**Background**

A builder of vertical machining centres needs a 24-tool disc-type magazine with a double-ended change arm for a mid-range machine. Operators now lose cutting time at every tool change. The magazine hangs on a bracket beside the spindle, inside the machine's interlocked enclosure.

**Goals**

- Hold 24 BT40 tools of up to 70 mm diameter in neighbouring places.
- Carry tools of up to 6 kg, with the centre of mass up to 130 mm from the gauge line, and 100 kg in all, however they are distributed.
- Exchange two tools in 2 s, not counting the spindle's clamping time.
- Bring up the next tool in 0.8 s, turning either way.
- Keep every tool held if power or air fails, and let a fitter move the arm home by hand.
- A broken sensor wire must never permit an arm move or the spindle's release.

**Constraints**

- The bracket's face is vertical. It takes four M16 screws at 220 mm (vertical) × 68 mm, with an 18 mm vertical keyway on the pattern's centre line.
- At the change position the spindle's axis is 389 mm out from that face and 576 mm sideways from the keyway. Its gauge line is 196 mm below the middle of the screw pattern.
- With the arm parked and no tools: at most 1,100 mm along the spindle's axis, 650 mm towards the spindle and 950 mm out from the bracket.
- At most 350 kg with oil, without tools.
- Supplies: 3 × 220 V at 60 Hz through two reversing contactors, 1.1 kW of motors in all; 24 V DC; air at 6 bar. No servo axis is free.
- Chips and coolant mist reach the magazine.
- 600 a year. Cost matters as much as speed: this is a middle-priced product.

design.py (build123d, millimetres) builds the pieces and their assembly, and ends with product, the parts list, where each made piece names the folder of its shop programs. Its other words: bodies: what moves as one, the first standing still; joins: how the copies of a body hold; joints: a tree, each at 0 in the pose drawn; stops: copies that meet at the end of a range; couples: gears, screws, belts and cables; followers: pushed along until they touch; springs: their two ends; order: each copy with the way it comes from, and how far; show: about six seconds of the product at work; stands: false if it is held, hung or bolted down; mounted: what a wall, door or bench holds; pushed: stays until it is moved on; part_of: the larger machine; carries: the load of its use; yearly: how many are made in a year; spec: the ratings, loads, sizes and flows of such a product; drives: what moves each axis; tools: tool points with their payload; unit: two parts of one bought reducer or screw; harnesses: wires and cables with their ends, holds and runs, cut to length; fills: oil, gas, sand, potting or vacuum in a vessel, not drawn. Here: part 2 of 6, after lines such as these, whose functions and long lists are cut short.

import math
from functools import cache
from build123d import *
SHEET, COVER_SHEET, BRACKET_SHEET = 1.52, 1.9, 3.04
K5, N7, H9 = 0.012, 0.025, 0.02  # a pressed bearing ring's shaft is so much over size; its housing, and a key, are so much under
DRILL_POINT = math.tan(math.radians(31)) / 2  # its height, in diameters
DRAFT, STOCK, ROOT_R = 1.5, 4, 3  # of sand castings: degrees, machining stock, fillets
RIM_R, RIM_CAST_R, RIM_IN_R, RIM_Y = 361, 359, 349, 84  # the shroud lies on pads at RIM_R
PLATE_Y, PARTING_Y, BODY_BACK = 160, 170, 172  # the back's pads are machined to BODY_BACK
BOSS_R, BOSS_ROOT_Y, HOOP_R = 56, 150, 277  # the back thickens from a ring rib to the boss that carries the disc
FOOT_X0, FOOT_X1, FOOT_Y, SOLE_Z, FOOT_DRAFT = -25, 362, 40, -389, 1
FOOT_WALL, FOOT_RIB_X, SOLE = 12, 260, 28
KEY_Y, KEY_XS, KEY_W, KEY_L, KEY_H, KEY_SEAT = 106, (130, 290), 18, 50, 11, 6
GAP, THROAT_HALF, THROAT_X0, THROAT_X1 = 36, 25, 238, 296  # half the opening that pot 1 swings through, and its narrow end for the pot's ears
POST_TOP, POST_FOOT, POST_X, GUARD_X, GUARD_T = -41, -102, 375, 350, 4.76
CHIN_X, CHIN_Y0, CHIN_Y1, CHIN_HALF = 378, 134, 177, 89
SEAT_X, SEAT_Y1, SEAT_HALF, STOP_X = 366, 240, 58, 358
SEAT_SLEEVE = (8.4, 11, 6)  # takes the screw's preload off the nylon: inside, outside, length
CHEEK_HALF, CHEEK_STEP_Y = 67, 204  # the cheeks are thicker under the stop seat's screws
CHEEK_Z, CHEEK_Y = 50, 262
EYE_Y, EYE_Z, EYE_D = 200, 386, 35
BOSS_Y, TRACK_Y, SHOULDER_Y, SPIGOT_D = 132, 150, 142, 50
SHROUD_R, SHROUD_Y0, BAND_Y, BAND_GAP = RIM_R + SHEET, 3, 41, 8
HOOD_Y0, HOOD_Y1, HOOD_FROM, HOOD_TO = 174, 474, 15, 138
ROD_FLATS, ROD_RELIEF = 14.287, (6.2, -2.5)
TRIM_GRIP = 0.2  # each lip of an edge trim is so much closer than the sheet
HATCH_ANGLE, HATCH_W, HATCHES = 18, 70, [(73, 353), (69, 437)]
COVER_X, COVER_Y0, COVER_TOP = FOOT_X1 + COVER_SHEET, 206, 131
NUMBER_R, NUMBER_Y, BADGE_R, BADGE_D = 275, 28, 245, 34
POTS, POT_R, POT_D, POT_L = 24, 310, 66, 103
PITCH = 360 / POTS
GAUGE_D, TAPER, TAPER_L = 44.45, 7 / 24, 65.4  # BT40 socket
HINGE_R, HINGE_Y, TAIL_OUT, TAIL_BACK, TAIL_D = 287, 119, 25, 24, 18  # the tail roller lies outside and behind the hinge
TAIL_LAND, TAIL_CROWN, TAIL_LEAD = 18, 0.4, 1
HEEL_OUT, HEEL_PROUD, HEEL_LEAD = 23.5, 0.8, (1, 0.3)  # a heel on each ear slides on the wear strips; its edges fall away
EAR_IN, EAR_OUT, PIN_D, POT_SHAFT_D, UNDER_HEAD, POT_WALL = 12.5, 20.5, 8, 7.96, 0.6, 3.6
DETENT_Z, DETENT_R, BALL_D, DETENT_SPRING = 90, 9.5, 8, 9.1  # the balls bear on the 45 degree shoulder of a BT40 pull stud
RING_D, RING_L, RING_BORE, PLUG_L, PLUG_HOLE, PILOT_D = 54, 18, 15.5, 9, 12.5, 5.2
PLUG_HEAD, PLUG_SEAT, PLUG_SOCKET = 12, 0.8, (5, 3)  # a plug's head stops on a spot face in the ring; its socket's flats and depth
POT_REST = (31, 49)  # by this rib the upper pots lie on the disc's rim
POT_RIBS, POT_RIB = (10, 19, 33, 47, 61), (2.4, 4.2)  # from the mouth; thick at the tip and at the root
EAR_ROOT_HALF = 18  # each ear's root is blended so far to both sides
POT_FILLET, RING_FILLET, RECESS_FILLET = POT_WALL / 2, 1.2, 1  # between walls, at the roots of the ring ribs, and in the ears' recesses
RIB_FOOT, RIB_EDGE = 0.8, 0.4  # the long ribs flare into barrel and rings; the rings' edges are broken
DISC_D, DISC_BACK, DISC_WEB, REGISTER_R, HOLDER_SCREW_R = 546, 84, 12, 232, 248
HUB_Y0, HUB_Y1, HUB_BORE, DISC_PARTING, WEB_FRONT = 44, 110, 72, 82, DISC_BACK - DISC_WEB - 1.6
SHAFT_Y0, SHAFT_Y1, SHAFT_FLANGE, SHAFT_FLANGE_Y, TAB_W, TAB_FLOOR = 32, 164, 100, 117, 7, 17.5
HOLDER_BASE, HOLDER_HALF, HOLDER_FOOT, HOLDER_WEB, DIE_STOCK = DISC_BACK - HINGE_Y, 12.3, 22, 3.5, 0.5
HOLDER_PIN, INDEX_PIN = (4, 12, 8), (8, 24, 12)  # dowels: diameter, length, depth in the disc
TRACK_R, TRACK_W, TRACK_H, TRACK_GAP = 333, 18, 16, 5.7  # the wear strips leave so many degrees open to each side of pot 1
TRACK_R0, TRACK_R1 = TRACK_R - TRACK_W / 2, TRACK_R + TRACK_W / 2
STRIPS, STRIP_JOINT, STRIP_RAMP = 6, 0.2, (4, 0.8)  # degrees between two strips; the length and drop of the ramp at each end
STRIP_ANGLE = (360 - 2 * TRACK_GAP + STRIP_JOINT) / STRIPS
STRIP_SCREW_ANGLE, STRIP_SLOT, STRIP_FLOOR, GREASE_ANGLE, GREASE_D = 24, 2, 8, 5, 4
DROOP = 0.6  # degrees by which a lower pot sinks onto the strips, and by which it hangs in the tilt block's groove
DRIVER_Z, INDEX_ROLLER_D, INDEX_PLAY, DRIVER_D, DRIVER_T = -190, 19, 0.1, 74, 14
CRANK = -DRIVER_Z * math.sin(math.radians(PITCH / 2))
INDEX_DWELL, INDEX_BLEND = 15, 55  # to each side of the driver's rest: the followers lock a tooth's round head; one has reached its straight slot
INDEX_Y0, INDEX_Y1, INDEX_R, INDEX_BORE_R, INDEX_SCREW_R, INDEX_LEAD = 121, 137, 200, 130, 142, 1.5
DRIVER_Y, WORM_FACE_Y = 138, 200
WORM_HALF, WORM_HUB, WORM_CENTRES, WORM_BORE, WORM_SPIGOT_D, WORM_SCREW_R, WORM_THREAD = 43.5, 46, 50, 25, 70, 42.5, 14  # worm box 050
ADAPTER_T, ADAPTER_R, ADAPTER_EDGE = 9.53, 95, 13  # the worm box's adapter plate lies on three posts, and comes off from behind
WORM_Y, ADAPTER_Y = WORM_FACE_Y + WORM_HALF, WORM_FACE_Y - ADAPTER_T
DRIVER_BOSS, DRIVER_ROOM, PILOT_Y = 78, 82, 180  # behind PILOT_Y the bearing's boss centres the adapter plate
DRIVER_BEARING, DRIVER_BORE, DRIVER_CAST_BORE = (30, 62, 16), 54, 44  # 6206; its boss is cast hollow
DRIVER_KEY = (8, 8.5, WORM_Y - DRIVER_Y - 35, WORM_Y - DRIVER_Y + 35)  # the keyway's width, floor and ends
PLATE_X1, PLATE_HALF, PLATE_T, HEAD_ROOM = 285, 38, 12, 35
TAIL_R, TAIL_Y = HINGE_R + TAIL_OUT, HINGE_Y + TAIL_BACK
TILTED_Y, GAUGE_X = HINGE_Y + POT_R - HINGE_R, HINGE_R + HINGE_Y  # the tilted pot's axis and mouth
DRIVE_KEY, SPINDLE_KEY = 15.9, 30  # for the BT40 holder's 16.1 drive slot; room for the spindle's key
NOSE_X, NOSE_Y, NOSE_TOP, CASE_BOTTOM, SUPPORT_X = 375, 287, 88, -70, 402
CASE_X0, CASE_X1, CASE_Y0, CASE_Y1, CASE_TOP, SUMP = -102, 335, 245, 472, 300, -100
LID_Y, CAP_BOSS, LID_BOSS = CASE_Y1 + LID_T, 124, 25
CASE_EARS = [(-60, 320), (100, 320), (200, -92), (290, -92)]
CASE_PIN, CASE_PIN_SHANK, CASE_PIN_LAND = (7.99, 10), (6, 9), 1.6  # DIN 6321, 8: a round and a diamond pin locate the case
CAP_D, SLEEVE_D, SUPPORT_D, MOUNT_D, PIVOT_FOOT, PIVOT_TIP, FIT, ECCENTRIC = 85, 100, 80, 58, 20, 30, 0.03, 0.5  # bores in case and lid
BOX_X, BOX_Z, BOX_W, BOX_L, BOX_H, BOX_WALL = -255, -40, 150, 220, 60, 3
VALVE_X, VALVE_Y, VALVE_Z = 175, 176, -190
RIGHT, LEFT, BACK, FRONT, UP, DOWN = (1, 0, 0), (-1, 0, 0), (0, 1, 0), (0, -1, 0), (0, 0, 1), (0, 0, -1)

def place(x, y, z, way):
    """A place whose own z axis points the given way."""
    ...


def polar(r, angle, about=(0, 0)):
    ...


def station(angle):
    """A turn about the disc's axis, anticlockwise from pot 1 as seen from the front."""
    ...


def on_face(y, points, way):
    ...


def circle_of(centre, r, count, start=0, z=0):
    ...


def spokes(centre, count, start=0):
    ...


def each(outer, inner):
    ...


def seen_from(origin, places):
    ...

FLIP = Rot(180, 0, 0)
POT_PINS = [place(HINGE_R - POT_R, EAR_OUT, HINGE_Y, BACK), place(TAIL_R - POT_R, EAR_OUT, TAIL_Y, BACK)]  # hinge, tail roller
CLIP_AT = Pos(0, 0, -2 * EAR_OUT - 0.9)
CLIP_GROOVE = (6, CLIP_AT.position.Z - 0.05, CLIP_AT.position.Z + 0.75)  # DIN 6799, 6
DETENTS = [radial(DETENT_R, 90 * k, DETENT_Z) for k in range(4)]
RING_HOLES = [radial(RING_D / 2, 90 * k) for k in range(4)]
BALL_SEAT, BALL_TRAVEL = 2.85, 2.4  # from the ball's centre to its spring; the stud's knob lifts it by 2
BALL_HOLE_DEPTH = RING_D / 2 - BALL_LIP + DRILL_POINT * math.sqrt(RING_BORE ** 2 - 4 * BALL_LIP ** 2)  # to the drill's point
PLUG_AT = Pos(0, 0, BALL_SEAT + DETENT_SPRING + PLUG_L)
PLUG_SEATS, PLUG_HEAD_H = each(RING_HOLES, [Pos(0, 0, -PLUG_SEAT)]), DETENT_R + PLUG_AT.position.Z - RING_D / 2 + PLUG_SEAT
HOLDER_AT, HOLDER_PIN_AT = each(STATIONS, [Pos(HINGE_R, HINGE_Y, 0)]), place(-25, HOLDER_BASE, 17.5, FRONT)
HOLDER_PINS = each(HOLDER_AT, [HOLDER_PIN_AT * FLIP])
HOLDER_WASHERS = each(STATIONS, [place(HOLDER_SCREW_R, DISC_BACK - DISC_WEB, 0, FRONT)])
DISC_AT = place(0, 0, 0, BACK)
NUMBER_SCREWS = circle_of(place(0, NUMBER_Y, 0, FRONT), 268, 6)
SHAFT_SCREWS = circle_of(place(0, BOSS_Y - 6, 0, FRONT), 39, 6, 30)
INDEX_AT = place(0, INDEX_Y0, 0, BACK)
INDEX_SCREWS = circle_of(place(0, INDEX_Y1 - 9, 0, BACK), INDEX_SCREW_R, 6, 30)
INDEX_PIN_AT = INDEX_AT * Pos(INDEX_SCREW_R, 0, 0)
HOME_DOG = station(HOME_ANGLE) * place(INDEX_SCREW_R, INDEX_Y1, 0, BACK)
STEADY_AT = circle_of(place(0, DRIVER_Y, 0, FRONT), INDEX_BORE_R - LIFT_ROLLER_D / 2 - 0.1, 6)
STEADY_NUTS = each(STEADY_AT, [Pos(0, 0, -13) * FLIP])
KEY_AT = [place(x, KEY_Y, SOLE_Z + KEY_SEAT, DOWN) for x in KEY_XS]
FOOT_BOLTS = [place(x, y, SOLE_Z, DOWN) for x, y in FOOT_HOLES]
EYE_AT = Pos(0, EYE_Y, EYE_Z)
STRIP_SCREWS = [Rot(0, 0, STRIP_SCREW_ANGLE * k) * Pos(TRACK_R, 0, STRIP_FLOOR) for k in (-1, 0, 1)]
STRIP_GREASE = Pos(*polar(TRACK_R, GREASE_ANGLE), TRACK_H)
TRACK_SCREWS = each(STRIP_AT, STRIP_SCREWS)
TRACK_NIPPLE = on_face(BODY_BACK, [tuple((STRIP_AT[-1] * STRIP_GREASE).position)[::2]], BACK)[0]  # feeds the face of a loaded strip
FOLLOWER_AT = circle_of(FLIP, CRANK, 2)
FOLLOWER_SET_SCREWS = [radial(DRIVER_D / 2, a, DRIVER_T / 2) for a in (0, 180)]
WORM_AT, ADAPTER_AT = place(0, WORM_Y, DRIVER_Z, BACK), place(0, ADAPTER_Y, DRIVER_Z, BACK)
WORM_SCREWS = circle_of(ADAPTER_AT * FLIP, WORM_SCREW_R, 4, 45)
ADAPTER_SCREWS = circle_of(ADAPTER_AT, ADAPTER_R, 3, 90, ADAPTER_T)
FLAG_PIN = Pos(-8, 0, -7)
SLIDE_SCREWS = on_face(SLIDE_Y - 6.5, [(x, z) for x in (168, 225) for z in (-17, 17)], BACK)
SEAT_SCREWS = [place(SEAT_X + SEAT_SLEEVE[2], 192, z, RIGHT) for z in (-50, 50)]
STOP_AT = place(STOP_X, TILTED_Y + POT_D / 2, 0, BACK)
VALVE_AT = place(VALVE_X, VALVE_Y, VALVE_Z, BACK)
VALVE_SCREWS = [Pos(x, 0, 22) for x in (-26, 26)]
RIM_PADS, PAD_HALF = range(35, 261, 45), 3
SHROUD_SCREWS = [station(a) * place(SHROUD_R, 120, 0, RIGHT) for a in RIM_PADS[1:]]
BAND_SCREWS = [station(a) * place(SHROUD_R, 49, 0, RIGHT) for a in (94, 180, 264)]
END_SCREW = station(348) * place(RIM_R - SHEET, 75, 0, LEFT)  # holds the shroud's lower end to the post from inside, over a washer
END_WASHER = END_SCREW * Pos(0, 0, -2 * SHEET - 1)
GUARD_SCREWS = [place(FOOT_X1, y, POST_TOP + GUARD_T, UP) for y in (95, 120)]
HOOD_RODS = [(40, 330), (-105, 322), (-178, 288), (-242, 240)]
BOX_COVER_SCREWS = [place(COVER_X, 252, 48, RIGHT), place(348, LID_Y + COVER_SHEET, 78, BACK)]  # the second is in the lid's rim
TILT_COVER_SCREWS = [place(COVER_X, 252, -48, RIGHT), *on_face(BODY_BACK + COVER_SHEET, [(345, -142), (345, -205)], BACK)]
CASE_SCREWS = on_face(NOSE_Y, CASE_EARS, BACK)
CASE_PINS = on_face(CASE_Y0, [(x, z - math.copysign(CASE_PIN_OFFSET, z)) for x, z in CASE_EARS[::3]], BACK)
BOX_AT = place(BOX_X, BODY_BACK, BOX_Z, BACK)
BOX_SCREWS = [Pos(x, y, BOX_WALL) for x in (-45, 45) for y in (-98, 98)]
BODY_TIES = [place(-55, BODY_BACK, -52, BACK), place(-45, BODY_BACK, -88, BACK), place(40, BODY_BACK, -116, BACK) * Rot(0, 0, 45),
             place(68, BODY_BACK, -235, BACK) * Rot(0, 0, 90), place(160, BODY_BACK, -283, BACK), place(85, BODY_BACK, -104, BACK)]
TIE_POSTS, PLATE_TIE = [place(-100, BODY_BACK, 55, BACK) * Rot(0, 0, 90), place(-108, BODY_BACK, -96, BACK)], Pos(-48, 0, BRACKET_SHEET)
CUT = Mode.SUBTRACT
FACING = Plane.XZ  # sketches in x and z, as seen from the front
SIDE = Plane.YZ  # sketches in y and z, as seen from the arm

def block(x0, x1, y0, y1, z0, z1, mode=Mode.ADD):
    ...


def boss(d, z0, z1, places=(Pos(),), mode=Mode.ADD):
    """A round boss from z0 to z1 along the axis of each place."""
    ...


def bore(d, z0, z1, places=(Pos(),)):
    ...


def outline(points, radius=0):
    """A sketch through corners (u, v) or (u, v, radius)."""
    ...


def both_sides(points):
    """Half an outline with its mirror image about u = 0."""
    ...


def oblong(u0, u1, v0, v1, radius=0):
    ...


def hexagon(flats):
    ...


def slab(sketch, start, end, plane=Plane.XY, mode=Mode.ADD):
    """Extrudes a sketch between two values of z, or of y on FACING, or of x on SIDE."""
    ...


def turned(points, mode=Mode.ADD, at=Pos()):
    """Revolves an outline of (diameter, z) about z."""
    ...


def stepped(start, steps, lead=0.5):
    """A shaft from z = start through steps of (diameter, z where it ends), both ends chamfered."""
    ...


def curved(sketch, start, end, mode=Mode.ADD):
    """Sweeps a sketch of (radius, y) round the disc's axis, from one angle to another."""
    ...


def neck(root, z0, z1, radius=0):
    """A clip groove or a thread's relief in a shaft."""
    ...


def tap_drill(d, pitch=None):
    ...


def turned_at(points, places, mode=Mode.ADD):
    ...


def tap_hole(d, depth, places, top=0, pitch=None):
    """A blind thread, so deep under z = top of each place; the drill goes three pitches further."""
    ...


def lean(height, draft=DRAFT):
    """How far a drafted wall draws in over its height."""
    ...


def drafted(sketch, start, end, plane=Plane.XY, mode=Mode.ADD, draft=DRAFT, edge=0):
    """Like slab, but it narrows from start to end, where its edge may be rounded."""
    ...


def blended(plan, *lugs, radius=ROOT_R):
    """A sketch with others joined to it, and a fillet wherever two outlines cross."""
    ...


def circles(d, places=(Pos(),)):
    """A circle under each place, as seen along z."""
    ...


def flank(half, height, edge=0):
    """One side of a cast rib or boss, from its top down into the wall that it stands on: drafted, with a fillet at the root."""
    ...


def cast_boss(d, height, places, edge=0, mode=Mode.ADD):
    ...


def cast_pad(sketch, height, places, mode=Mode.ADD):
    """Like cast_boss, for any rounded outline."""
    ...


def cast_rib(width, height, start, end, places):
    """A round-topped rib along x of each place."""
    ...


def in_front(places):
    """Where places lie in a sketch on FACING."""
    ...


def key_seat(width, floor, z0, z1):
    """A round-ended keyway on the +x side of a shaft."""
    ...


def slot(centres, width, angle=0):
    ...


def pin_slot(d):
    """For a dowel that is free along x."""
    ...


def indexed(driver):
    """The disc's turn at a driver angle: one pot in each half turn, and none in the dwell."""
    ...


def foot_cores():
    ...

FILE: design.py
# The back's machined pads (x from, to, z from, to) and bosses (diameter, centres), each with the y of its face
BACK_PADS = [(120, PLATE_X1, -32, 32, BODY_BACK), (VALVE_X - 36, VALVE_X + 36, VALVE_Z - 16, VALVE_Z + 16, VALVE_Y)]
BACK_BOSSES = [(23, HOOD_RODS + in_front([HOME_DOG, TRACK_NIPPLE, *BODY_TIES, *TIE_POSTS, *each([BOX_AT], BOX_SCREWS), *TILT_COVER_SCREWS[1:]]),
                BODY_BACK),
               (DRIVER_BOSS, [(0, DRIVER_Z)], WORM_FACE_Y - 4), (23, in_front(ADAPTER_SCREWS), ADAPTER_Y), (36, CASE_EARS, CASE_Y0),
               (20, in_front(CASE_PINS), CASE_Y0)]
FLOOR_SLOPE = math.degrees(math.atan2(PLATE_Y - BOSS_ROOT_Y, HOOP_R - BOSS_R))


def floor_y(r):
    """The dish's floor at a radius."""
    return BOSS_ROOT_Y + lean(r - BOSS_R, FLOOR_SLOPE)


@cache
def body_casting():
    """Grey iron dish with its mounting foot, the chin at the tilt gap, and the posts for the cam box. The flask parts on the dish's back."""
    rim_in, seat = RIM_IN_R - lean(TRACK_Y - RIM_Y), TRACK_Y - 3
    with BuildPart() as post:  # its bulge runs on into the chin
        slab(outline([(330, FOOT_Y), (FOOT_X1 + 5, FOOT_Y, 2), (POST_X, 68, 150), (POST_X + lean(PARTING_Y - 68, FOOT_DRAFT), PARTING_Y),
                      (330, PARTING_Y)]), POST_FOOT - 5, 0)
        drafted(oblong(320, 400, POST_FOOT - 2, POST_TOP + 6), PARTING_Y, FOOT_Y, FACING, Mode.INTERSECT)
    with BuildPart() as body:
        # foot and dish
        drafted(oblong(FOOT_X0 - 1, FOOT_X1 + 1, SOLE_Z - STOCK - 2, POST_FOOT + 10, 4), PARTING_Y, FOOT_Y, FACING, draft=FOOT_DRAFT)
        fillet(body.edges().group_by(Axis.Y)[0], 1.5)
        add(post.part)
        turned([(0, 0), (2 * SHROUD_R + 5, 0), (2 * SHROUD_R + 2, RIM_Y), (0, RIM_Y)], CUT, DISC_AT)
        turned([(0, RIM_Y), (2 * (RIM_CAST_R - lean(PARTING_Y - RIM_Y, FOOT_DRAFT)), RIM_Y), (2 * RIM_CAST_R, PARTING_Y), (0, PARTING_Y)], at=DISC_AT)
        pad = Pos(RIM_R, 0) * outline([(-10, -28), (STOCK + 1, -12, 5), (STOCK + 1, 12, 5), (-10, 28)])
        for angle in RIM_PADS:
            drafted(Rot(0, 0, angle) * pad, PARTING_Y, RIM_Y, FACING)
        # chin, with the lug under it
        for sketch, y0, y1 in ((oblong(335, CHIN_X, GAP - STOCK - 2, CHIN_HALF, 6), CHIN_Y0, CHIN_Y1),
                               (oblong(335, CHIN_X, -CHIN_HALF, STOCK + 2 - GAP, 6), CHIN_Y0, CHIN_Y1),
                               (oblong(330, POST_X - 1, -121, -70, 6), 148, 190)):
            drafted(sketch, PARTING_Y, y0, FACING, edge=4)
            drafted(sketch, PARTING_Y, y1, FACING, edge=4)
        # inside: the track's seat, the ring rib, the central boss, ribs, and bosses for the steady rollers
        room = [(0, RIM_Y), (RIM_IN_R, RIM_Y), (rim_in, seat, ROOT_R), (TRACK_R0, seat), (TRACK_R0 - 4, PLATE_Y, 5), (HOOP_R + 14, PLATE_Y, 5),
                (HOOP_R + 12, SHOULDER_Y, 2), (HOOP_R + 2, SHOULDER_Y, 2), (HOOP_R, PLATE_Y, 5), (BOSS_R, BOSS_ROOT_Y, 5),
                (BOSS_R - 2, BOSS_Y - STOCK), (SPIGOT_D / 2 - 3, BOSS_Y - STOCK), (SPIGOT_D / 2 - 4.5, PARTING_Y), (0, PARTING_Y)]
        turned([(2 * r, *rest) for r, *rest in room], CUT, DISC_AT)
        cast_rib(8, 10, -6, HOOP_R + 5 - BOSS_R, each(spokes(place(0, BOSS_ROOT_Y, 0, FRONT), 6), [Pos(BOSS_R, 0, 0) * Rot(0, FLOOR_SLOPE, 0)]))
        floor = DRIVER_Y - floor_y(INDEX_SCREW_R)
        turned_at([(0, 3), (19, 3), (20, -2), (28, -6), (34, -6), (38, -8), (39, floor + 3), (47, floor - 1), (0, floor - 1)], STEADY_AT)
        # back: pads, posts with their gussets, cheeks beside the tilt slide, and the lifting lug
        for x0, x1, z0, z1, y in BACK_PADS:
            cast_pad(oblong(x0, x1, -z1, -z0, 5), y + STOCK - PARTING_Y, [place(0, PARTING_Y, 0, BACK)])
        for d, centres, y in BACK_BOSSES:
            cast_boss(d, y + STOCK - PARTING_Y, on_face(PARTING_Y, centres, BACK))
        cast_hole = [(DRIVER_CAST_BORE + 2 * lean(y - PARTING_Y, 2), y) for y in (TRACK_Y, PARTING_Y, WORM_FACE_Y)]
        turned([(0, TRACK_Y), *cast_hole, (0, WORM_FACE_Y)], CUT, place(0, 0, DRIVER_Z, BACK))
        for x, z in CASE_EARS[:2]:
            with BuildPart():
                cast_rib(8, 58, 125, z, [place(x, PARTING_Y, 0, BACK) * Rot(0, 0, -90)])
                slab(outline([(PARTING_Y - 2, 125), (230, z - 60), (230, 125)]), x - 12, x + 12, SIDE, CUT)
        for x, z in CASE_EARS[2:]:
            cast_rib(12, 58, z, -CHEEK_Z, [place(x, PARTING_Y, 0, BACK) * Rot(0, 0, -90)])
        for z in (-CHEEK_Z, CHEEK_Z):
            with BuildPart():
                cast_rib(17, CHEEK_Y - PARTING_Y + 6, 120, 400, [place(0, PARTING_Y, z, BACK)])
                slab(outline([(150, PARTING_Y - 1), (SEAT_X + STOCK, PARTING_Y - 1), (FOOT_X1 + STOCK, CHEEK_Y), (340, CHEEK_Y, 4), (336, 235, 6),
                              (200, 235, 10)]), z - 15, z + 15, mode=Mode.INTERSECT)
            drafted(oblong(338, SEAT_X + STOCK - 1, *sorted((z, math.copysign(CHEEK_HALF, z))), 3), PARTING_Y, CHEEK_STEP_Y, FACING)
        with BuildPart():
            side = flank(EYE_D / 2, EYE_Y + EYE_D / 2 - PARTING_Y, 17)
            slab(Pos(0, PARTING_Y) * outline(both_sides(side)), 280, 400)
            slab(outline([(PARTING_Y, 282), (230, 342), (230, EYE_Z + 3), (PARTING_Y, EYE_Z + 5)]), -20, 20, SIDE, Mode.INTERSECT)
        add(foot_cores(), mode=CUT)
    return body.part


TILT_GAP = [(THROAT_X0, -THROAT_HALF, 10), (THROAT_X1, -THROAT_HALF), (THROAT_X1, -GAP, 10), (400, -GAP), (400, GAP), (THROAT_X1, GAP, 10),
            (THROAT_X1, THROAT_HALF), (THROAT_X0, THROAT_HALF, 10)]
GUARD_SEAT = [(20, POST_TOP), (CHIN_Y0 + 6, POST_TOP, 6), (CHIN_Y0 + 6, -20, 6), (20, -20)]
CHEEK_SEATS = [(SEAT_X, CHIN_Y1), (400, CHIN_Y1), (400, 280), (FOOT_X1, 280), (FOOT_X1, CHEEK_STEP_Y), (SEAT_X, CHEEK_STEP_Y)]
TRACK_SEAT = (TRACK_R0 - 16, TRACK_R1 + 1.5)  # the ring that is faced for the wear strips
TRIM_STEP = (EYE_Y - EYE_D / 2 - 1, RIM_R - 5)  # y and z of the step in the lifting lug that the seam trim passes


def make_body():
    with BuildPart() as body:
        add(body_casting())
        # sole, tilt gap and the seats beside it
        block(-50, 400, 0, 200, SOLE_Z - 10, SOLE_Z, CUT)
        for x in KEY_XS:
            slab(Pos(x, KEY_Y) * slot(KEY_L - KEY_W, KEY_W), SOLE_Z, SOLE_Z + KEY_SEAT, mode=CUT)
        slab(outline(TILT_GAP), 0, 200, FACING, CUT)
        slab(outline(GUARD_SEAT), 340, 400, SIDE, CUT)
        slab(outline(CHEEK_SEATS), -CHEEK_HALF - 2, CHEEK_HALF + 2, mode=CUT)
        # pads and the track
        for x0, x1, z0, z1, y in BACK_PADS:
            block(x0 - 1, x1 + 1, y, y + STOCK, z0 - 1, z1 + 1, CUT)
        for d, centres, y in BACK_BOSSES:
            bore(d + 2, 0, STOCK, on_face(y, centres, BACK))
        for angle in RIM_PADS:
            curved(oblong(RIM_R, 380, RIM_Y, BODY_BACK), angle - PAD_HALF, angle + PAD_HALF, CUT)
        block(-25, 25, PLATE_Y, 230, EYE_Z, 400, CUT)
        block(-25, 25, PARTING_Y, TRIM_STEP[0], TRIM_STEP[1], 400, CUT)
        bore(120, RIM_Y, BOSS_Y, [DISC_AT])
        bore(30, 0, STOCK, STEADY_AT)
        curved(oblong(*TRACK_SEAT, BOSS_Y, TRACK_Y), 0, 360, CUT)
        # bores and holes
        bore(SPIGOT_D, BOSS_Y, BODY_BACK, [DISC_AT])
        driver = place(0, 0, DRIVER_Z, BACK)
        bore(DRIVER_ROOM, DRIVER_Y, PLATE_Y - 1, [driver])
        bore(DRIVER_BORE, DRIVER_Y, WORM_FACE_Y, [driver])
        bore(DRIVER_BEARING[1] - N7, DRIVER_Y, PLATE_Y + DRIVER_BEARING[2], [driver])  # housing seat 6206
        turned([(WORM_SPIGOT_D - FIT, PILOT_Y), (DRIVER_ROOM, PILOT_Y), (DRIVER_ROOM, WORM_FACE_Y), (WORM_SPIGOT_D - FIT, WORM_FACE_Y)], CUT, driver)
        bore(6, TRACK_Y - BODY_BACK, 0, [TRACK_NIPPLE])
        bore(10, -40, 0, STEADY_AT)
        bore(26, 0, 30, STEADY_NUTS)
        bore(12, 0, 40, [HOME_DOG])
        bore(CASE_PIN_SHANK[0], -CASE_PIN_SHANK[1] - 3, 0, CASE_PINS)
        bore(16, -SOLE - 4, 0, FOOT_BOLTS[2:])
        bore(5, -18, 0, SHROUD_SCREWS + each([BOX_AT], BOX_SCREWS[2:]))
        bore(6, -22, 0, SLIDE_SCREWS)
        tap_hole(4, 9, each([VALVE_AT], VALVE_SCREWS), -22)
        tap_hole(16, 26, FOOT_BOLTS[:2])
        tap_hole(16, 31, [EYE_AT])
        tap_hole(12, 24, CASE_SCREWS, CASE_Y0 - NOSE_Y)
        tap_hole(8, 17, SHAFT_SCREWS + SEAT_SCREWS, -6)
        tap_hole(8, 17, ADAPTER_SCREWS, -ADAPTER_T)
        tap_hole(8, 16, on_face(BODY_BACK, HOOD_RODS, BACK))
        tap_hole(6, 11, TRACK_SCREWS, -STRIP_FLOOR)
        tap_hole(6, 14, KEY_AT)
        tap_hole(5, 10, GUARD_SCREWS, -GUARD_T)
        tap_hole(5, 10, [END_WASHER])
        tap_hole(5, 10, TILT_COVER_SCREWS + BOX_COVER_SCREWS[:1], -COVER_SHEET)
        tap_hole(5, 11, each([BOX_AT], BOX_SCREWS[:2]), -BOX_WALL)
        tap_hole(4, 7.2, BODY_TIES + TIE_POSTS)
    return body.part


def make_locating_key():
    with BuildPart() as key:
        slab(slot(KEY_L - KEY_W - 0.2, KEY_W - 0.02), 0, KEY_H)
        chamfer(key.edges().group_by(Axis.Z)[-1], 0.8)
        with Locations((0, 0, KEY_H)):
            CounterBoreHole(3.3, 5.5, 6.5)
    return key.part


GAP_ANGLE = math.degrees(math.asin(GAP / RIM_R))
FOLD, TAB_L, TAB_Y = 5.5, 15, (10, 22)  # from the end of the shroud's roll to the face of its tab; the tab's length and edges
FOLD_ANGLE, END_ANGLE = math.degrees(math.asin((GAP + FOLD + 1) / RIM_R)), 360 - BAND_GAP
FOOT_ANGLE = 270 + math.degrees(math.asin((FOOT_X0 - 3) / RIM_R))
POST_ANGLE = math.degrees(math.asin(-POST_TOP / RIM_R)) + 0.1


def make_shroud():
    """Rolled band round the pots, open at pot 1; a tab is folded in at each end."""
    tab = folded([(RIM_R - TAB_L, -FOLD), (SHROUD_R, -FOLD), (SHROUD_R, 0)], SHEET)
    notch = outline([(98, -9), (98, -0.3), (117, -0.3, 15), (123, 50, 2), (200, 50), (200, -9)])  # round the chin
    with BuildPart() as shroud:
        curved(oblong(RIM_R, SHROUD_R, SHROUD_Y0, BODY_BACK - 1), FOLD_ANGLE, END_ANGLE)
        curved(oblong(RIM_IN_R, 400, RIM_Y - 2, 200), FOOT_ANGLE, 360, CUT)
        extrude(station(FOLD_ANGLE) * (SIDE.offset(RIM_IN_R) * notch), 20, both=True, mode=CUT)
        for end in (Rot(0, 0, FOLD_ANGLE), Rot(0, 0, END_ANGLE) * FLIP):
            slab(end * tab, *TAB_Y, FACING)
        bore(5.5, -5, 1, [*SHROUD_SCREWS, *BAND_SCREWS, END_SCREW])
    return shroud.part


def make_shroud_band():
    """Stiffens the shroud's overhang from the inside."""
    with BuildPart() as band:
        curved(oblong(RIM_R - SHEET, RIM_R, BAND_Y, RIM_Y - 1), BAND_GAP, 360 - BAND_GAP)
        bore(5.5, -6, 1, [*BAND_SCREWS, END_SCREW])
    return band.part


def make_rim_trim():
    with BuildPart() as trim:
        curved(oblong(RIM_R - 2.5, SHROUD_R + 1.5, 1.5, 9.5, 1.4), GAP_ANGLE, 360 - POST_ANGLE)
        curved(oblong(RIM_R + TRIM_GRIP, SHROUD_R - TRIM_GRIP, SHROUD_Y0, 12), 0, 360, CUT)
    return trim.part


def make_seam_trim():
    """Grips the hood's front edge and laps over the shroud."""
    with BuildPart() as trim:
        curved(outline([(SHROUD_R, 170), (SHROUD_R + 2, 170, 1.5), (SHROUD_R + 2, 180, 1.5), (SHROUD_R - TRIM_GRIP, 180), (SHROUD_R, HOOD_Y0),
                        (RIM_R, HOOD_Y0),
                        (RIM_R + TRIM_GRIP, 180), (RIM_R - 2, 180), (RIM_R - 2, BODY_BACK), (SHROUD_R, BODY_BACK)]), HOOD_FROM, HOOD_TO)
    return trim.part


def make_gap_guard():
    """White plate on the foot's post, at the lower edge of the tilt gap."""
    with BuildPart() as guard:
        with BuildSketch(Plane.XY.offset(POST_TOP)) as plan:
            with BuildLine():
                ThreePointArc((368, -3), (381, 65), (380, CHIN_Y0 - 1))
                Polyline((380, CHIN_Y0 - 1), (GUARD_X, CHIN_Y0 - 1), (GUARD_X, -3), (368, -3))
            make_face()
            fillet(plan.vertices(), 7)
        extrude(amount=GUARD_T)
        for screw in GUARD_SCREWS:
            countersink(5, screw)
    return guard.part


def countersink(d, at, depth=15):
    """Clearance hole and seat for an ISO 10642 screw."""
    turned([(0, 1), (2.24 * d + 2, 1), (1.1 * d, -0.57 * d), (1.1 * d, -depth), (0, -depth)], CUT, at)


def make_hood():
    """Rolled cover over the cam box, in line with the shroud."""
    with BuildPart() as hood:
        curved(oblong(RIM_R, SHROUD_R, HOOD_Y0, HOOD_Y1), HOOD_FROM, HOOD_TO)
        slab(Pos(0, EYE_Y - 20) * slot(40, 40, 90), 340, 380, mode=CUT)
        for angle, y in HATCHES:
            curved(oblong(350, 370, y - HATCH_W / 2 + 6, y + HATCH_W / 2 - 6), angle - HATCH_ANGLE / 2 + 1, angle + HATCH_ANGLE / 2 - 1, CUT)
    return hood.part


def make_hood_wall():
    with BuildPart() as wall:
        with BuildSketch(FACING.offset(-HOOD_Y1)):
            Circle(RIM_R)
            end = polar(RIM_R, HOOD_TO)[0]
            add(outline([(end, 70, 10), (CASE_X0 - 2, 70, 10), (CASE_X0 - 2, CASE_TOP + 2), (185, CASE_TOP + 2), (185, 400), (end, 400)]),
                mode=Mode.INTERSECT)
            with Locations(*HOOD_RODS):
                Circle(3.3, mode=CUT)
        extrude(amount=SHEET)
    return wall.part


def make_hood_rod():
    length = HOOD_Y1 - SHEET - BODY_BACK
    with BuildPart() as rod:
        slab(hexagon(ROD_FLATS), 0, length)
        stepped(-14, [(8, ROD_RELIEF[1]), (ROD_RELIEF[0], 2)], 0.9)
        tap_hole(6, 13, [Pos(0, 0, length)])
    return rod.part


def make_hatch():
    """Rubber blank in the hood, over the oil filler and the sight glass."""
    half, width = HATCH_ANGLE / 2, HATCH_W / 2
    end = polar(SHROUD_R, half)[1]
    with BuildPart() as hatch:
        curved(outline([(SHROUD_R, -width), (SHROUD_R + 3, -width, 2), (SHROUD_R + 3, width, 2), (SHROUD_R, width)]), -half - 1, half + 1)
        block(RIM_IN_R, 400, -width, width, -end, end, Mode.INTERSECT)
        curved(oblong(RIM_R, SHROUD_R, 6 - width, width - 6), 1 - half, half - 1)
        curved(outline([(RIM_R, 5.2 - width), (RIM_R, width - 5.2), (RIM_R - 2, width - 7), (RIM_R - 2, 7 - width)]), -5, 5)  # barbs
        curved(oblong(RIM_IN_R, SHROUD_R, 10 - width, width - 10), -half, half, CUT)
    return hatch.part


def folded(points, thickness):
    """The section of a sheet whose outer face runs anticlockwise through square corners, bent to a radius of one thickness."""
    ways = [(Vector(*b) - Vector(*a)).normalized() for a, b in zip(points, points[1:])]
    lefts = [Vector(-w.Y, w.X) * thickness for w in ways]
    shifts = [lefts[0], *[a + b for a, b in zip(lefts, lefts[1:])], lefts[-1]]
    inner = [(p[0] + s.X, p[1] + s.Y) for p, s in zip(points, shifts)]
    return outline([points[0], *[(*p, 2 * thickness) for p in points[1:-1]], points[-1], inner[-1], *[(*p, thickness) for p in inner[-2:0:-1]],
                    inner[0]])


def make_cam_box_cover():  # reliefs at the corners
    """Folded box over the cam box's nose; its top and front flanges reach to the hood."""
    back, bend, inner = LID_Y + COVER_SHEET, 2 * COVER_SHEET, 340
    corner, under, flange = COVER_TOP - bend - 1.5, COVER_TOP - COVER_SHEET - 0.4, COVER_X - bend - 1.5
    with BuildPart() as cover:
        slab(folded([(inner, COVER_Y0), (COVER_X, COVER_Y0), (COVER_X, back), (inner, back)], COVER_SHEET), NOSE_TOP + 5, corner)
        slab(folded([(COVER_X, 100), (COVER_X, COVER_TOP), (inner, COVER_TOP)], COVER_SHEET), COVER_Y0 + bend + 1.5, back - bend - 1.5, FACING)
        block(inner, flange, COVER_Y0, back, COVER_TOP - COVER_SHEET, COVER_TOP)
        block(FOOT_X1, COVER_X, COVER_Y0 + bend, NOSE_Y - 2, 24, corner)
        block(inner, flange, back - COVER_SHEET, back, 48, under)
        block(inner, flange, COVER_Y0, COVER_Y0 + COVER_SHEET, 74, under)
        bore(2 * SHROUD_R + 1, COVER_Y0, COVER_Y0 + COVER_SHEET, [DISC_AT])
        bore(5.5, -3, 1, BOX_COVER_SCREWS)
    return cover.part


def make_tilt_cover():
    """Keeps chips from the tilt slide and the valve."""
    with BuildPart() as cover:
        slab(folded([(334, BODY_BACK), (COVER_X, BODY_BACK), (COVER_X, 360)], COVER_SHEET), -230, 0)
        slab(outline([(COVER_Y0, -36), (NOSE_Y - 2, -36), (NOSE_Y - 2, CASE_BOTTOM - 1), (357, CASE_BOTTOM - 1), (264, -147), (264, -200),
                      (235, -222), (160, -222), (160, -124), (192, -124, 8), (192, -93), (COVER_Y0, -75)]), 300, 400, SIDE, Mode.INTERSECT)
        bore(5.5, -3, 1, TILT_COVER_SCREWS)
    return cover.part


def make_number_plate():
    with BuildPart() as plate:
        boss(2 * NUMBER_R, 0, SHEET)
        bore(4.5, -3, 1, seen_from(place(0, NUMBER_Y, 0, BACK), NUMBER_SCREWS))
    return plate.part


def make_badge():
    """Domed self-adhesive disc that carries a pot's number."""
    with BuildPart() as badge:
        turned([(0, 0), (BADGE_D, 0), (BADGE_D, 1.2, 0.8), (0, 1.2)])
    return badge.part


def make_eye_bolt():
    """DIN 580 M16."""
    with BuildPart() as eye:
        turned([(0, -27), (14, -27), (16, -26), (16, 0), (35, 0), (35, 3), (22, 11), (0, 11)])
        with Locations(place(0, 0, 31, FRONT)):
            Torus(24.5, 7)
        block(-20, 20, -20, 20, -5, 0, CUT)
        boss(16, -6, 0)
    return eye.part


# ---------------------------------------------------------------- disc and pots
def make_disc_shaft():
    with BuildPart() as shaft:
        stepped(SHAFT_Y0, [(40, HUB_Y0 - 1), (37.7, HUB_Y0 + 2), (39.99, HUB_Y1), (50, SHAFT_FLANGE_Y), (SHAFT_FLANGE, BOSS_Y),
                           (SPIGOT_D - 0.02, SHAFT_Y1)], 1.2)  # KM 8 thread, shaft seat 6208
        key_seat(TAB_W, TAB_FLOOR, HUB_Y0 - 20, HUB_Y0 + 4)  # for the tab of the MB8 washer
        bore(9, -7, 0, seen_from(DISC_AT, SHAFT_SCREWS))
        bore(14.5, 0, 10, seen_from(DISC_AT, SHAFT_SCREWS))
    return shaft.part


@cache
def disc_casting():
    """Ribbed web with hub, rim, and on its back the rings that carry the pot holders and the index ring."""
    front, web, back, seat = NUMBER_Y + SHEET - STOCK, WEB_FRONT, DISC_BACK + STOCK, INDEX_Y0 + STOCK
    hub0, hub1, root = HUB_Y0 - STOCK, HUB_Y1 + STOCK, 5
    with BuildPart() as disc:
        turned([(68, hub0), (108, hub0), (110, web, root), (521, web, root), (524, front), (551, front), (554, DISC_PARTING), (553.5, back),
                (2 * (REGISTER_R + STOCK), back, 2), (2 * REGISTER_R + 6, back + 5), (448, back + 5), (440, DISC_PARTING, root),
                (276, DISC_PARTING, root), (273, seat + 3), (253, seat + 3), (250, DISC_PARTING, root), (110, DISC_PARTING, root), (108, hub1),
                (67, hub1), (64, DISC_PARTING)])
        ribs = [at * oblong(50, 265, -4.6, 4.6) for at in spokes(Pos(), 6, -PITCH / 2)]
        cast_pad(blended(circles(535) - circles(522), circles(109) - circles(90), *ribs, radius=root), web - HUB_Y0 - 4, [Pos(0, 0, web) * FLIP])
        lobes = blended(circles(275), circles(23, seen_from(DISC_AT, [*INDEX_SCREWS, INDEX_PIN_AT])), radius=5)
        cast_pad(lobes - circles(260), seat - DISC_PARTING, [Pos(0, 0, DISC_PARTING)])
        windows = circle_of(Pos(), 89.5, 6, 30 + PITCH / 2) + circle_of(Pos(), 187, 12, 15 + PITCH / 2)
        turned_at([(0, web), (51, web), (50, DISC_PARTING), (0, DISC_PARTING)], windows, CUT)
    return disc.part


# What the lathe leaves of the disc's back and hub, as (diameter, y)
DISC_SEATS = [[(560, DISC_BACK), (2 * REGISTER_R, DISC_BACK), (2 * REGISTER_R, DISC_BACK + 5), (430, DISC_BACK + 5)],
              [(320, INDEX_Y0), (2 * INDEX_BORE_R - 0.04, INDEX_Y0), (2 * INDEX_BORE_R - 0.04, INDEX_Y0 + 2.5), (2 * INDEX_BORE_R - 1, INDEX_Y0 + 3),
               (240, INDEX_Y0 + 3)],
              [(120, HUB_Y1), (60, HUB_Y1)]]
DISC_BORE = [(81, HUB_Y0), (80 - N7, HUB_Y0 + 1), (80 - N7, HUB_Y0 + 18), (HUB_BORE, HUB_Y0 + 18), (HUB_BORE, HUB_Y1 - 18), (80 - N7, HUB_Y1 - 18),
             (80 - N7, HUB_Y1 - 1), (81, HUB_Y1)]  # housing seat 6208


def make_disc():
    with BuildPart() as disc:
        add(disc_casting())
        boss(DISC_D, NUMBER_Y + SHEET, INDEX_Y1, mode=Mode.INTERSECT)
        bore(120, 0, HUB_Y0)
        for seat in DISC_SEATS:
            turned([*seat, (seat[-1][0], INDEX_Y1), (seat[0][0], INDEX_Y1)], CUT)
        turned([(0, HUB_Y0), *DISC_BORE, (0, HUB_Y1)], CUT)
        bore(9, -DISC_WEB, 0, seen_from(DISC_AT, HOLDER_WASHERS))
        bore(18, 0, 6, seen_from(DISC_AT, HOLDER_WASHERS))
        tap_hole(4, 10, seen_from(DISC_AT, NUMBER_SCREWS), -SHEET)
        tap_hole(8, 20, seen_from(DISC_AT, INDEX_SCREWS), -7)
        for (d, _, depth), places in ((HOLDER_PIN, HOLDER_PINS), (INDEX_PIN, [INDEX_PIN_AT])):
            bore(d, -depth, 0, seen_from(DISC_AT, places))
    return disc.part


def follower_centre(driver):
    """Where a follower lies on the index ring at a driver angle; its slot lies along x."""
    across, along = polar(CRANK, driver)
    return Vector(-DRIVER_Z - along, across).rotate(Axis.Z, indexed(driver) - PITCH / 2)


def slot_wall(driver):
    way = (follower_centre(driver + 0.01) - follower_centre(driver - 0.01)).normalized()
    return follower_centre(driver) + Vector(-way.Y, way.X) * (INDEX_ROLLER_D + INDEX_PLAY) / 2

def make_index_ring():
    """Slotted wheel whose teeth have round heads, about which the driver turns in its dwell; the steady rollers run in its bore."""
    half, floor = (INDEX_ROLLER_D + INDEX_PLAY) / 2, -DRIVER_Z - CRANK - 0.5
    with BuildSketch() as gap:
        with BuildLine():
            Line((INDEX_R + half, 0), slot_wall(5 - INDEX_BLEND))
            Spline(*[slot_wall(a) for a in range(5 - INDEX_BLEND, 1 - INDEX_DWELL)])
            ThreePointArc(*[slot_wall(a) for a in (-INDEX_DWELL, 0, INDEX_DWELL)])
            Spline(*[slot_wall(a) for a in range(INDEX_DWELL, INDEX_BLEND + 1)])
            Line(slot_wall(INDEX_BLEND), (floor, -half))
            mirror(about=Plane.XZ)
            ThreePointArc((floor, -half), (floor - half, 0), (floor, half))
        make_face()
    with BuildPart() as ring:
        with BuildSketch():
            Circle(INDEX_R)
            with PolarLocations(0, POTS, PITCH / 2):
                add(gap.sketch, mode=CUT)
            Circle(INDEX_BORE_R, mode=CUT)
        extrude(amount=INDEX_Y1 - INDEX_Y0)
        chamfer(ring.faces().sort_by(Axis.Z)[-1].inner_wires()[0].edges(), INDEX_LEAD)  # leads the steady rollers in
        slab(Pos(INDEX_SCREW_R, 0) * pin_slot(INDEX_PIN[0]), 0, INDEX_Y1 - INDEX_Y0, mode=CUT)  # the disc's spigot alone centres the ring
        bore(9, -8, 0, seen_from(INDEX_AT, INDEX_SCREWS))
        bore(14.5, 0, 10, seen_from(INDEX_AT, INDEX_SCREWS))
        bore(6, -17, 0, seen_from(INDEX_AT, [HOME_DOG]))
    return ring.part


def make_wear_strip():
    """A sixth of the flat track under the pots' heels. Its middle screw places it; it grows along the slots of the other two."""
    half, (run, drop) = (STRIP_ANGLE - STRIP_JOINT) / 2, STRIP_RAMP
    with BuildPart() as strip:
        revolve(Rot(0, 0, -half) * (FACING * oblong(TRACK_R0, TRACK_R1, 0, TRACK_H)), Axis.Z, 2 * half)
        for side in (-1, 1):
            ramp = outline([(side * run, TRACK_H - 2 * drop), (side * run, TRACK_H), (-side * run, TRACK_H)])
            extrude(Rot(0, 0, side * half) * (SIDE.offset(TRACK_R) * ramp), TRACK_W, both=True, mode=CUT)
        for d, depth in ((6.6, -STRIP_FLOOR), (11, TRACK_H - STRIP_FLOOR)):
            bore(d, *sorted((0, depth)), STRIP_SCREWS[1:2])
            for screw in STRIP_SCREWS[::2]:
                extrude(screw * slot(STRIP_SLOT, d, 90), depth, dir=UP, mode=CUT)
        bore(GREASE_D, -TRACK_H, 0, [STRIP_GREASE])
    return strip.part


def ear_gap():
    wide = EAR_IN + lean(80, 0.6)
    with BuildPart() as gap:
        slab(outline([(-EAR_IN, POT_L), (EAR_IN, POT_L), (wide, POT_L + 80), (-wide, POT_L + 80)]), -40, 40, SIDE)
    return gap.part


# In a pot, the plane that lies on the wear strips when it has sunk; the origin is behind its hinge
HEEL_SOLE = Pos(HINGE_R - POT_R, 0, HINGE_Y) * Rot(0, DROOP, 0) * Pos(0, 0, TRACK_Y - TRACK_H - HINGE_Y)
HEEL_X0, HEEL_X1, HEEL_Z = TRACK_R0 - POT_R, TRACK_R1 - POT_R, TRACK_Y - TRACK_H - lean(TRACK_R - HINGE_R, DROOP)


def make_pot(pin_holes=PIN_D):
    """Ribbed BT40 pot: z runs in from the gauge line, x away from the disc's axis. Its mould parts at y = 0."""
    small, outside = GAUGE_D - TAPER * TAPER_L, RING_D + 2 * POT_WALL
    ring0, ring1 = DETENT_Z - RING_L / 2, DETENT_Z + RING_L / 2
    hinge, tail = (HINGE_R - POT_R, HINGE_Y), (TAIL_R - POT_R, TAIL_Y)
    (tip, root), (run, drop) = (thick / 2 for thick in POT_RIB), HEEL_LEAD
    with BuildSketch() as ear:  # for hinge, heel and tail roller
        add(outline([(-20, POT_L - 2), (20, POT_L - 2), (HEEL_X1, HINGE_Y, 10), (HEEL_X1, HEEL_Z + 0.5), (HEEL_X0, HEEL_Z + 0.5),
                     (HEEL_X0, HEEL_Z - HEEL_PROUD), (tail[0] + 8, HEEL_Z - HEEL_PROUD, 2),
                     (tail[0] + 8, TAIL_Y + 8, 7.9), (tail[0] - 8, TAIL_Y + 8, 7.9),
                     (tail[0] - 8, TAIL_Y - 11, 4), (hinge[0] - 13, HINGE_Y + 5, 8)]))
    with BuildSketch() as recess:
        offset(ear.sketch, -2.6)
        add(oblong(HEEL_X0 - POT_WALL, 40, HEEL_Z - POT_WALL - 1, TAIL_Y), mode=CUT)
        with Locations(hinge, tail):
            Circle(PIN_D / 2 + 2.6, mode=CUT)
        make_face(recess.faces().sort_by(SortBy.AREA)[-1].edges(), mode=Mode.REPLACE)
        offset(amount=-POT_FILLET)
        offset(amount=POT_FILLET)
    barrel = [(0, 0), (POT_D, 0, 1), (POT_D, POT_WALL, 1), (GAUGE_D + (2 - TAPER) * POT_WALL, POT_WALL + 0.4, POT_FILLET),
              (small + 2 * POT_WALL, TAPER_L, 5), (24.5 + 2 * POT_WALL, ring0 - POT_WALL - 0.4, POT_FILLET), (outside, ring0 - POT_WALL + 0.4, 2),
              (outside, POT_L - 0.8, 1), (20, POT_L), (0, POT_L)]
    ring = outline(both_sides([(root, 13), (tip, POT_D / 2 - RIB_EDGE), (tip - RIB_EDGE, POT_D / 2)]))
    rings = [Pos(0, z) * Rot(0, 0, -90) * ring for z in POT_RIBS]
    ear_root = [(EAR_IN, POT_L, POT_FILLET), (EAR_IN + 0.1, POT_L + 2), (EAR_IN + 1, POT_L + 0.5), (EAR_OUT - 0.1, POT_L + 0.5),
                (EAR_OUT, POT_L - 0.3, 0.8), (EAR_OUT + 2, POT_L - 0.8), (EAR_OUT + 2, POT_L - 2)]
    with BuildPart() as pot:
        revolve(FACING * blended(outline([(d / 2, *rest) for d, *rest in barrel]), *rings, radius=RING_FILLET), Axis.Z)
        for angle in (0, 90):
            slab(Rot(0, 0, angle) * outline(both_sides([(1.2, -28.5, 0.8), (1.7, 0), (1.2, 28.5, 0.8)])), 2, ring0 - 1)
            chamfer(pot.edges(Select.NEW), RIB_FOOT)
        for side in (-1, 1):
            drafted(oblong(DISC_D / 2 + 0.1 - POT_R, -26, *POT_REST, 1), 0, side * 1.8, FACING)
            drafted(ear.sketch, side * EAR_IN, side * EAR_OUT, FACING, draft=1)
            drafted(recess.sketch, side * EAR_OUT, side * (EAR_IN + POT_WALL), FACING, CUT, edge=RECESS_FILLET)
            drafted(oblong(HEEL_X0, HEEL_X1, HEEL_Z - POT_WALL - 0.5, HEEL_Z + 0.5), side * EAR_IN, side * HEEL_OUT, FACING, draft=1)
            sole = [(EAR_IN, -drop), (EAR_IN + run, 0), (HEEL_OUT - run, 0), (HEEL_OUT, -drop), (HEEL_OUT, 2), (EAR_IN, 2)]
            extrude(HEEL_SOLE * (SIDE.offset(TRACK_R - HINGE_R) * outline([(side * y, z) for y, z in sole])), TRACK_W / 2 + 1, both=True, mode=CUT)
        add(ear_gap(), mode=CUT)
        slab(outline(both_sides(ear_root)), -EAR_ROOT_HALF, EAR_ROOT_HALF, SIDE)
        drafted(oblong(-DRIVE_KEY / 2, DRIVE_KEY / 2, -30, -25.5, 1.5), 0, -8, draft=1)
        turned([(0, 0), (GAUGE_D + 3.5, 0), (GAUGE_D - TAPER * 1.5, 1.5), (small, TAPER_L), (24.5, ring0), (RING_D, ring0), (RING_D, ring1),
                (20, ring1), (20.5, POT_L), (0, POT_L)], CUT)
        bore(PLUG_HOLE, 10, 30, DETENTS)
        bore(pin_holes, -2 * EAR_OUT, 0, POT_PINS)
        turned_at([(0, 0), (PIN_D + 2 * UNDER_HEAD, 0), (0, -PIN_D / 2 - UNDER_HEAD)], POT_PINS, CUT)
    return pot.part


def make_detent_ring():
    """Steel ring moulded into the pot. Each ball rests on the two lips that the drill's point leaves beside the bore."""
    core, tip = tap_drill(10), -BALL_HOLE_DEPTH
    with BuildPart() as ring:
        turned([(19, -RING_L / 2), (RING_D, -RING_L / 2), (RING_D, RING_L / 2), (RING_BORE, RING_L / 2), (RING_BORE, 3 - RING_L / 2)])
        turned_at([(0, tip), (core, tip + DRILL_POINT * core), (core, -PLUG_L), (10, -PLUG_L), (10, 0), (0, 0)], RING_HOLES, CUT)
        bore(PLUG_HOLE, 0, 2, PLUG_SEATS)
    return ring.part


def make_detent_plug():
    """M10 plug, screwed home on its head; its pilot guides the spring and ends the ball's travel."""
    with BuildPart() as plug:
        stepped(BALL_D / 2 + BALL_TRAVEL - PLUG_AT.position.Z, [(PILOT_D, -PLUG_L), (10, -PLUG_HEAD_H), (PLUG_HEAD, 0)])
        slab(hexagon(PLUG_SOCKET[0]), -PLUG_SOCKET[1], 0, mode=CUT)
    return plug.part


HOLDER_THREAD = place(HOLDER_SCREW_R - HINGE_R, HOLDER_BASE, 0, FRONT)


@cache
def pot_holder_casting():
    """Webbed bracket with a foot and the eye that the pot hinges on. Origin on the hinge; the die parts at z = 0."""
    base, top, inner = HOLDER_BASE - DIE_STOCK, HOLDER_BASE + 4.5, REGISTER_R - HINGE_R
    side_view = outline([(inner + 1, top - 2), (-15, top - 2), (-15, -8.5, 4), (8.5, -8.5, 8.4), (8.5, 8.5, 8.4), (-30, 8.5, 10), (inner + 1, -10, 10)])
    recess = outline([(inner + 4.5, top + 1.5, 2), (-18.5, top + 1.5, 2), (-18.5, -5, 7), (-8.5, -5, 2), (-8.5, 5, 2), (-29, 5, 7),
                      (inner + 4.5, -11.5, 7)])
    with BuildPart() as holder:
        drafted(oblong(inner - 3, -13, base - 0.5, top, 0.8), 0, HOLDER_FOOT)
        drafted(side_view, 0, HOLDER_HALF)
        fillet(holder.edges(Select.NEW), 1)
        with BuildPart(mode=CUT) as pocket:
            drafted(recess, HOLDER_HALF, HOLDER_WEB / 2, draft=3)
            turned([(0, 0), (14, 0), (14, -27, 5), (0, -27)], CUT, HOLDER_THREAD)
            fillet(pocket.edges(Select.NEW) + pocket.edges().group_by(Axis.Z)[0], 0.8)
        mirror(about=Plane.XY)
        turned([(0, 1), (6.3, 1), (5, -24, 1), (0, -24)], CUT, HOLDER_THREAD)
        turned([(0, -13), (PIN_D - 0.4, -13), (PIN_D - 1.4, 0), (PIN_D - 0.4, 13), (0, 13)], CUT)
    return holder.part


def make_pot_holder():
    with BuildPart() as holder:
        add(pot_holder_casting())
        bore(120, 0, 2, [HOLDER_THREAD])
        bore(2 * REGISTER_R, -50, 0, [place(-HINGE_R, 0, 0, BACK)])  # lies against the disc's register
        bore(PIN_D, -20, 20)
        bore(HOLDER_PIN[0], -5, 0, [HOLDER_PIN_AT])
        tap_hole(8, 19.5, [HOLDER_THREAD])
    return holder.part


def make_pot_shaft():
    """Headed pin, for the hinge and for the tail roller."""
    with BuildPart() as shaft:
        stepped(CLIP_AT.position.Z - 2, [(POT_SHAFT_D, 0), (12, 2.4)], 0.4)
        fillet(shaft.edges().filter_by_position(Axis.Z, 0, 0).sort_by(SortBy.LENGTH)[0], UNDER_HEAD)
        neck(*CLIP_GROOVE)
    return shaft.part


def make_tail_roller():
    """Runs free round the magazine, and rolls in the tilt block as the pot tilts. Its ends fall away to lead it into the groove."""
    end_d = TAIL_D - 2 * TAIL_CROWN
    half = [(TAIL_D, TAIL_LAND / 2), (end_d, EAR_IN - TAIL_LEAD), (end_d - 2 * TAIL_LEAD, EAR_IN), (0, EAR_IN)]
    with BuildPart() as roller:
        turned([(d, -z) for d, z in half[::-1]] + half)
        bore(PIN_D, -EAR_IN, EAR_IN)
    return roller.part


def make_stop_seat():
    """Bridges the chin behind the tilted pot, and carries the stop bolt."""
    with BuildPart() as seat:
        slab(oblong(CHIN_Y1, SEAT_Y1, -SEAT_HALF, SEAT_HALF, 5), SEAT_X, CHIN_X, SIDE)
        slab(oblong(CHEEK_STEP_Y, SEAT_Y1, -14, 14, 3), STOP_X - 12, SEAT_X, SIDE)
        bore(100, 0, 20, [place(SEAT_X, TILTED_Y, 0, RIGHT)])
        slab(oblong(CHIN_Y1, CHEEK_STEP_Y, -13, 13, 3), SEAT_X, CHIN_X, SIDE, CUT)
        bore(12, 0, 70, [STOP_AT])
        bore(SEAT_SLEEVE[1], -SEAT_SLEEVE[2], 0, SEAT_SCREWS)
        bore(13.5, 0, 7, SEAT_SCREWS)
    return seat.part


def make_stop_bolt():
    """The tilted pot's ribs come to rest on its head."""
    with BuildPart() as bolt:
        stepped(0, [(48, 9), (18, 20), (12, 62)], 1.5)
        for side in (-1, 1):
            block(-10, 10, 7.5 * side, 10 * side, 10, 20, CUT)
    return bolt.part


# ---------------------------------------------------------------- index drive
def make_driver():
    sleeve0, sleeve1 = WORM_Y - WORM_HUB - DRIVER_Y, WORM_Y + WORM_HUB - DRIVER_Y
    seat, _, width = DRIVER_BEARING
    with BuildPart() as driver:
        stepped(0, [(DRIVER_D, DRIVER_T), (seat + 7, PLATE_Y - DRIVER_Y), (seat + K5, PLATE_Y - DRIVER_Y + width + 1), (seat - 1, sleeve0),
                    (WORM_BORE - 0.02, sleeve1 - 1)])  # shaft seat 6206, keyed shaft 25
        bore(8, -DRIVER_T, 0, FOLLOWER_AT)
        bore(5, CRANK - DRIVER_D / 2, 0, FOLLOWER_SET_SCREWS)
        key_seat(*DRIVER_KEY)
        tap_hole(6, 15, [Pos(0, 0, sleeve1 - 1)])
        bore(3, sleeve1 - 2, sleeve1 + 6, [FLAG_PIN])
    return driver.part


def make_adapter_plate():
    """One bore centres it on the body and the worm box on it."""
    with BuildPart() as plate:
        slab(outline([polar(ADAPTER_R + 2 * ADAPTER_EDGE, 90 + 120 * k) for k in range(3)], ADAPTER_EDGE), 0, ADAPTER_T)
        bore(WORM_SPIGOT_D, 0, ADAPTER_T)  # worm box 050 spigot
        bore(9, -ADAPTER_T, 0, seen_from(ADAPTER_AT, WORM_SCREWS + ADAPTER_SCREWS))
    return plate.part
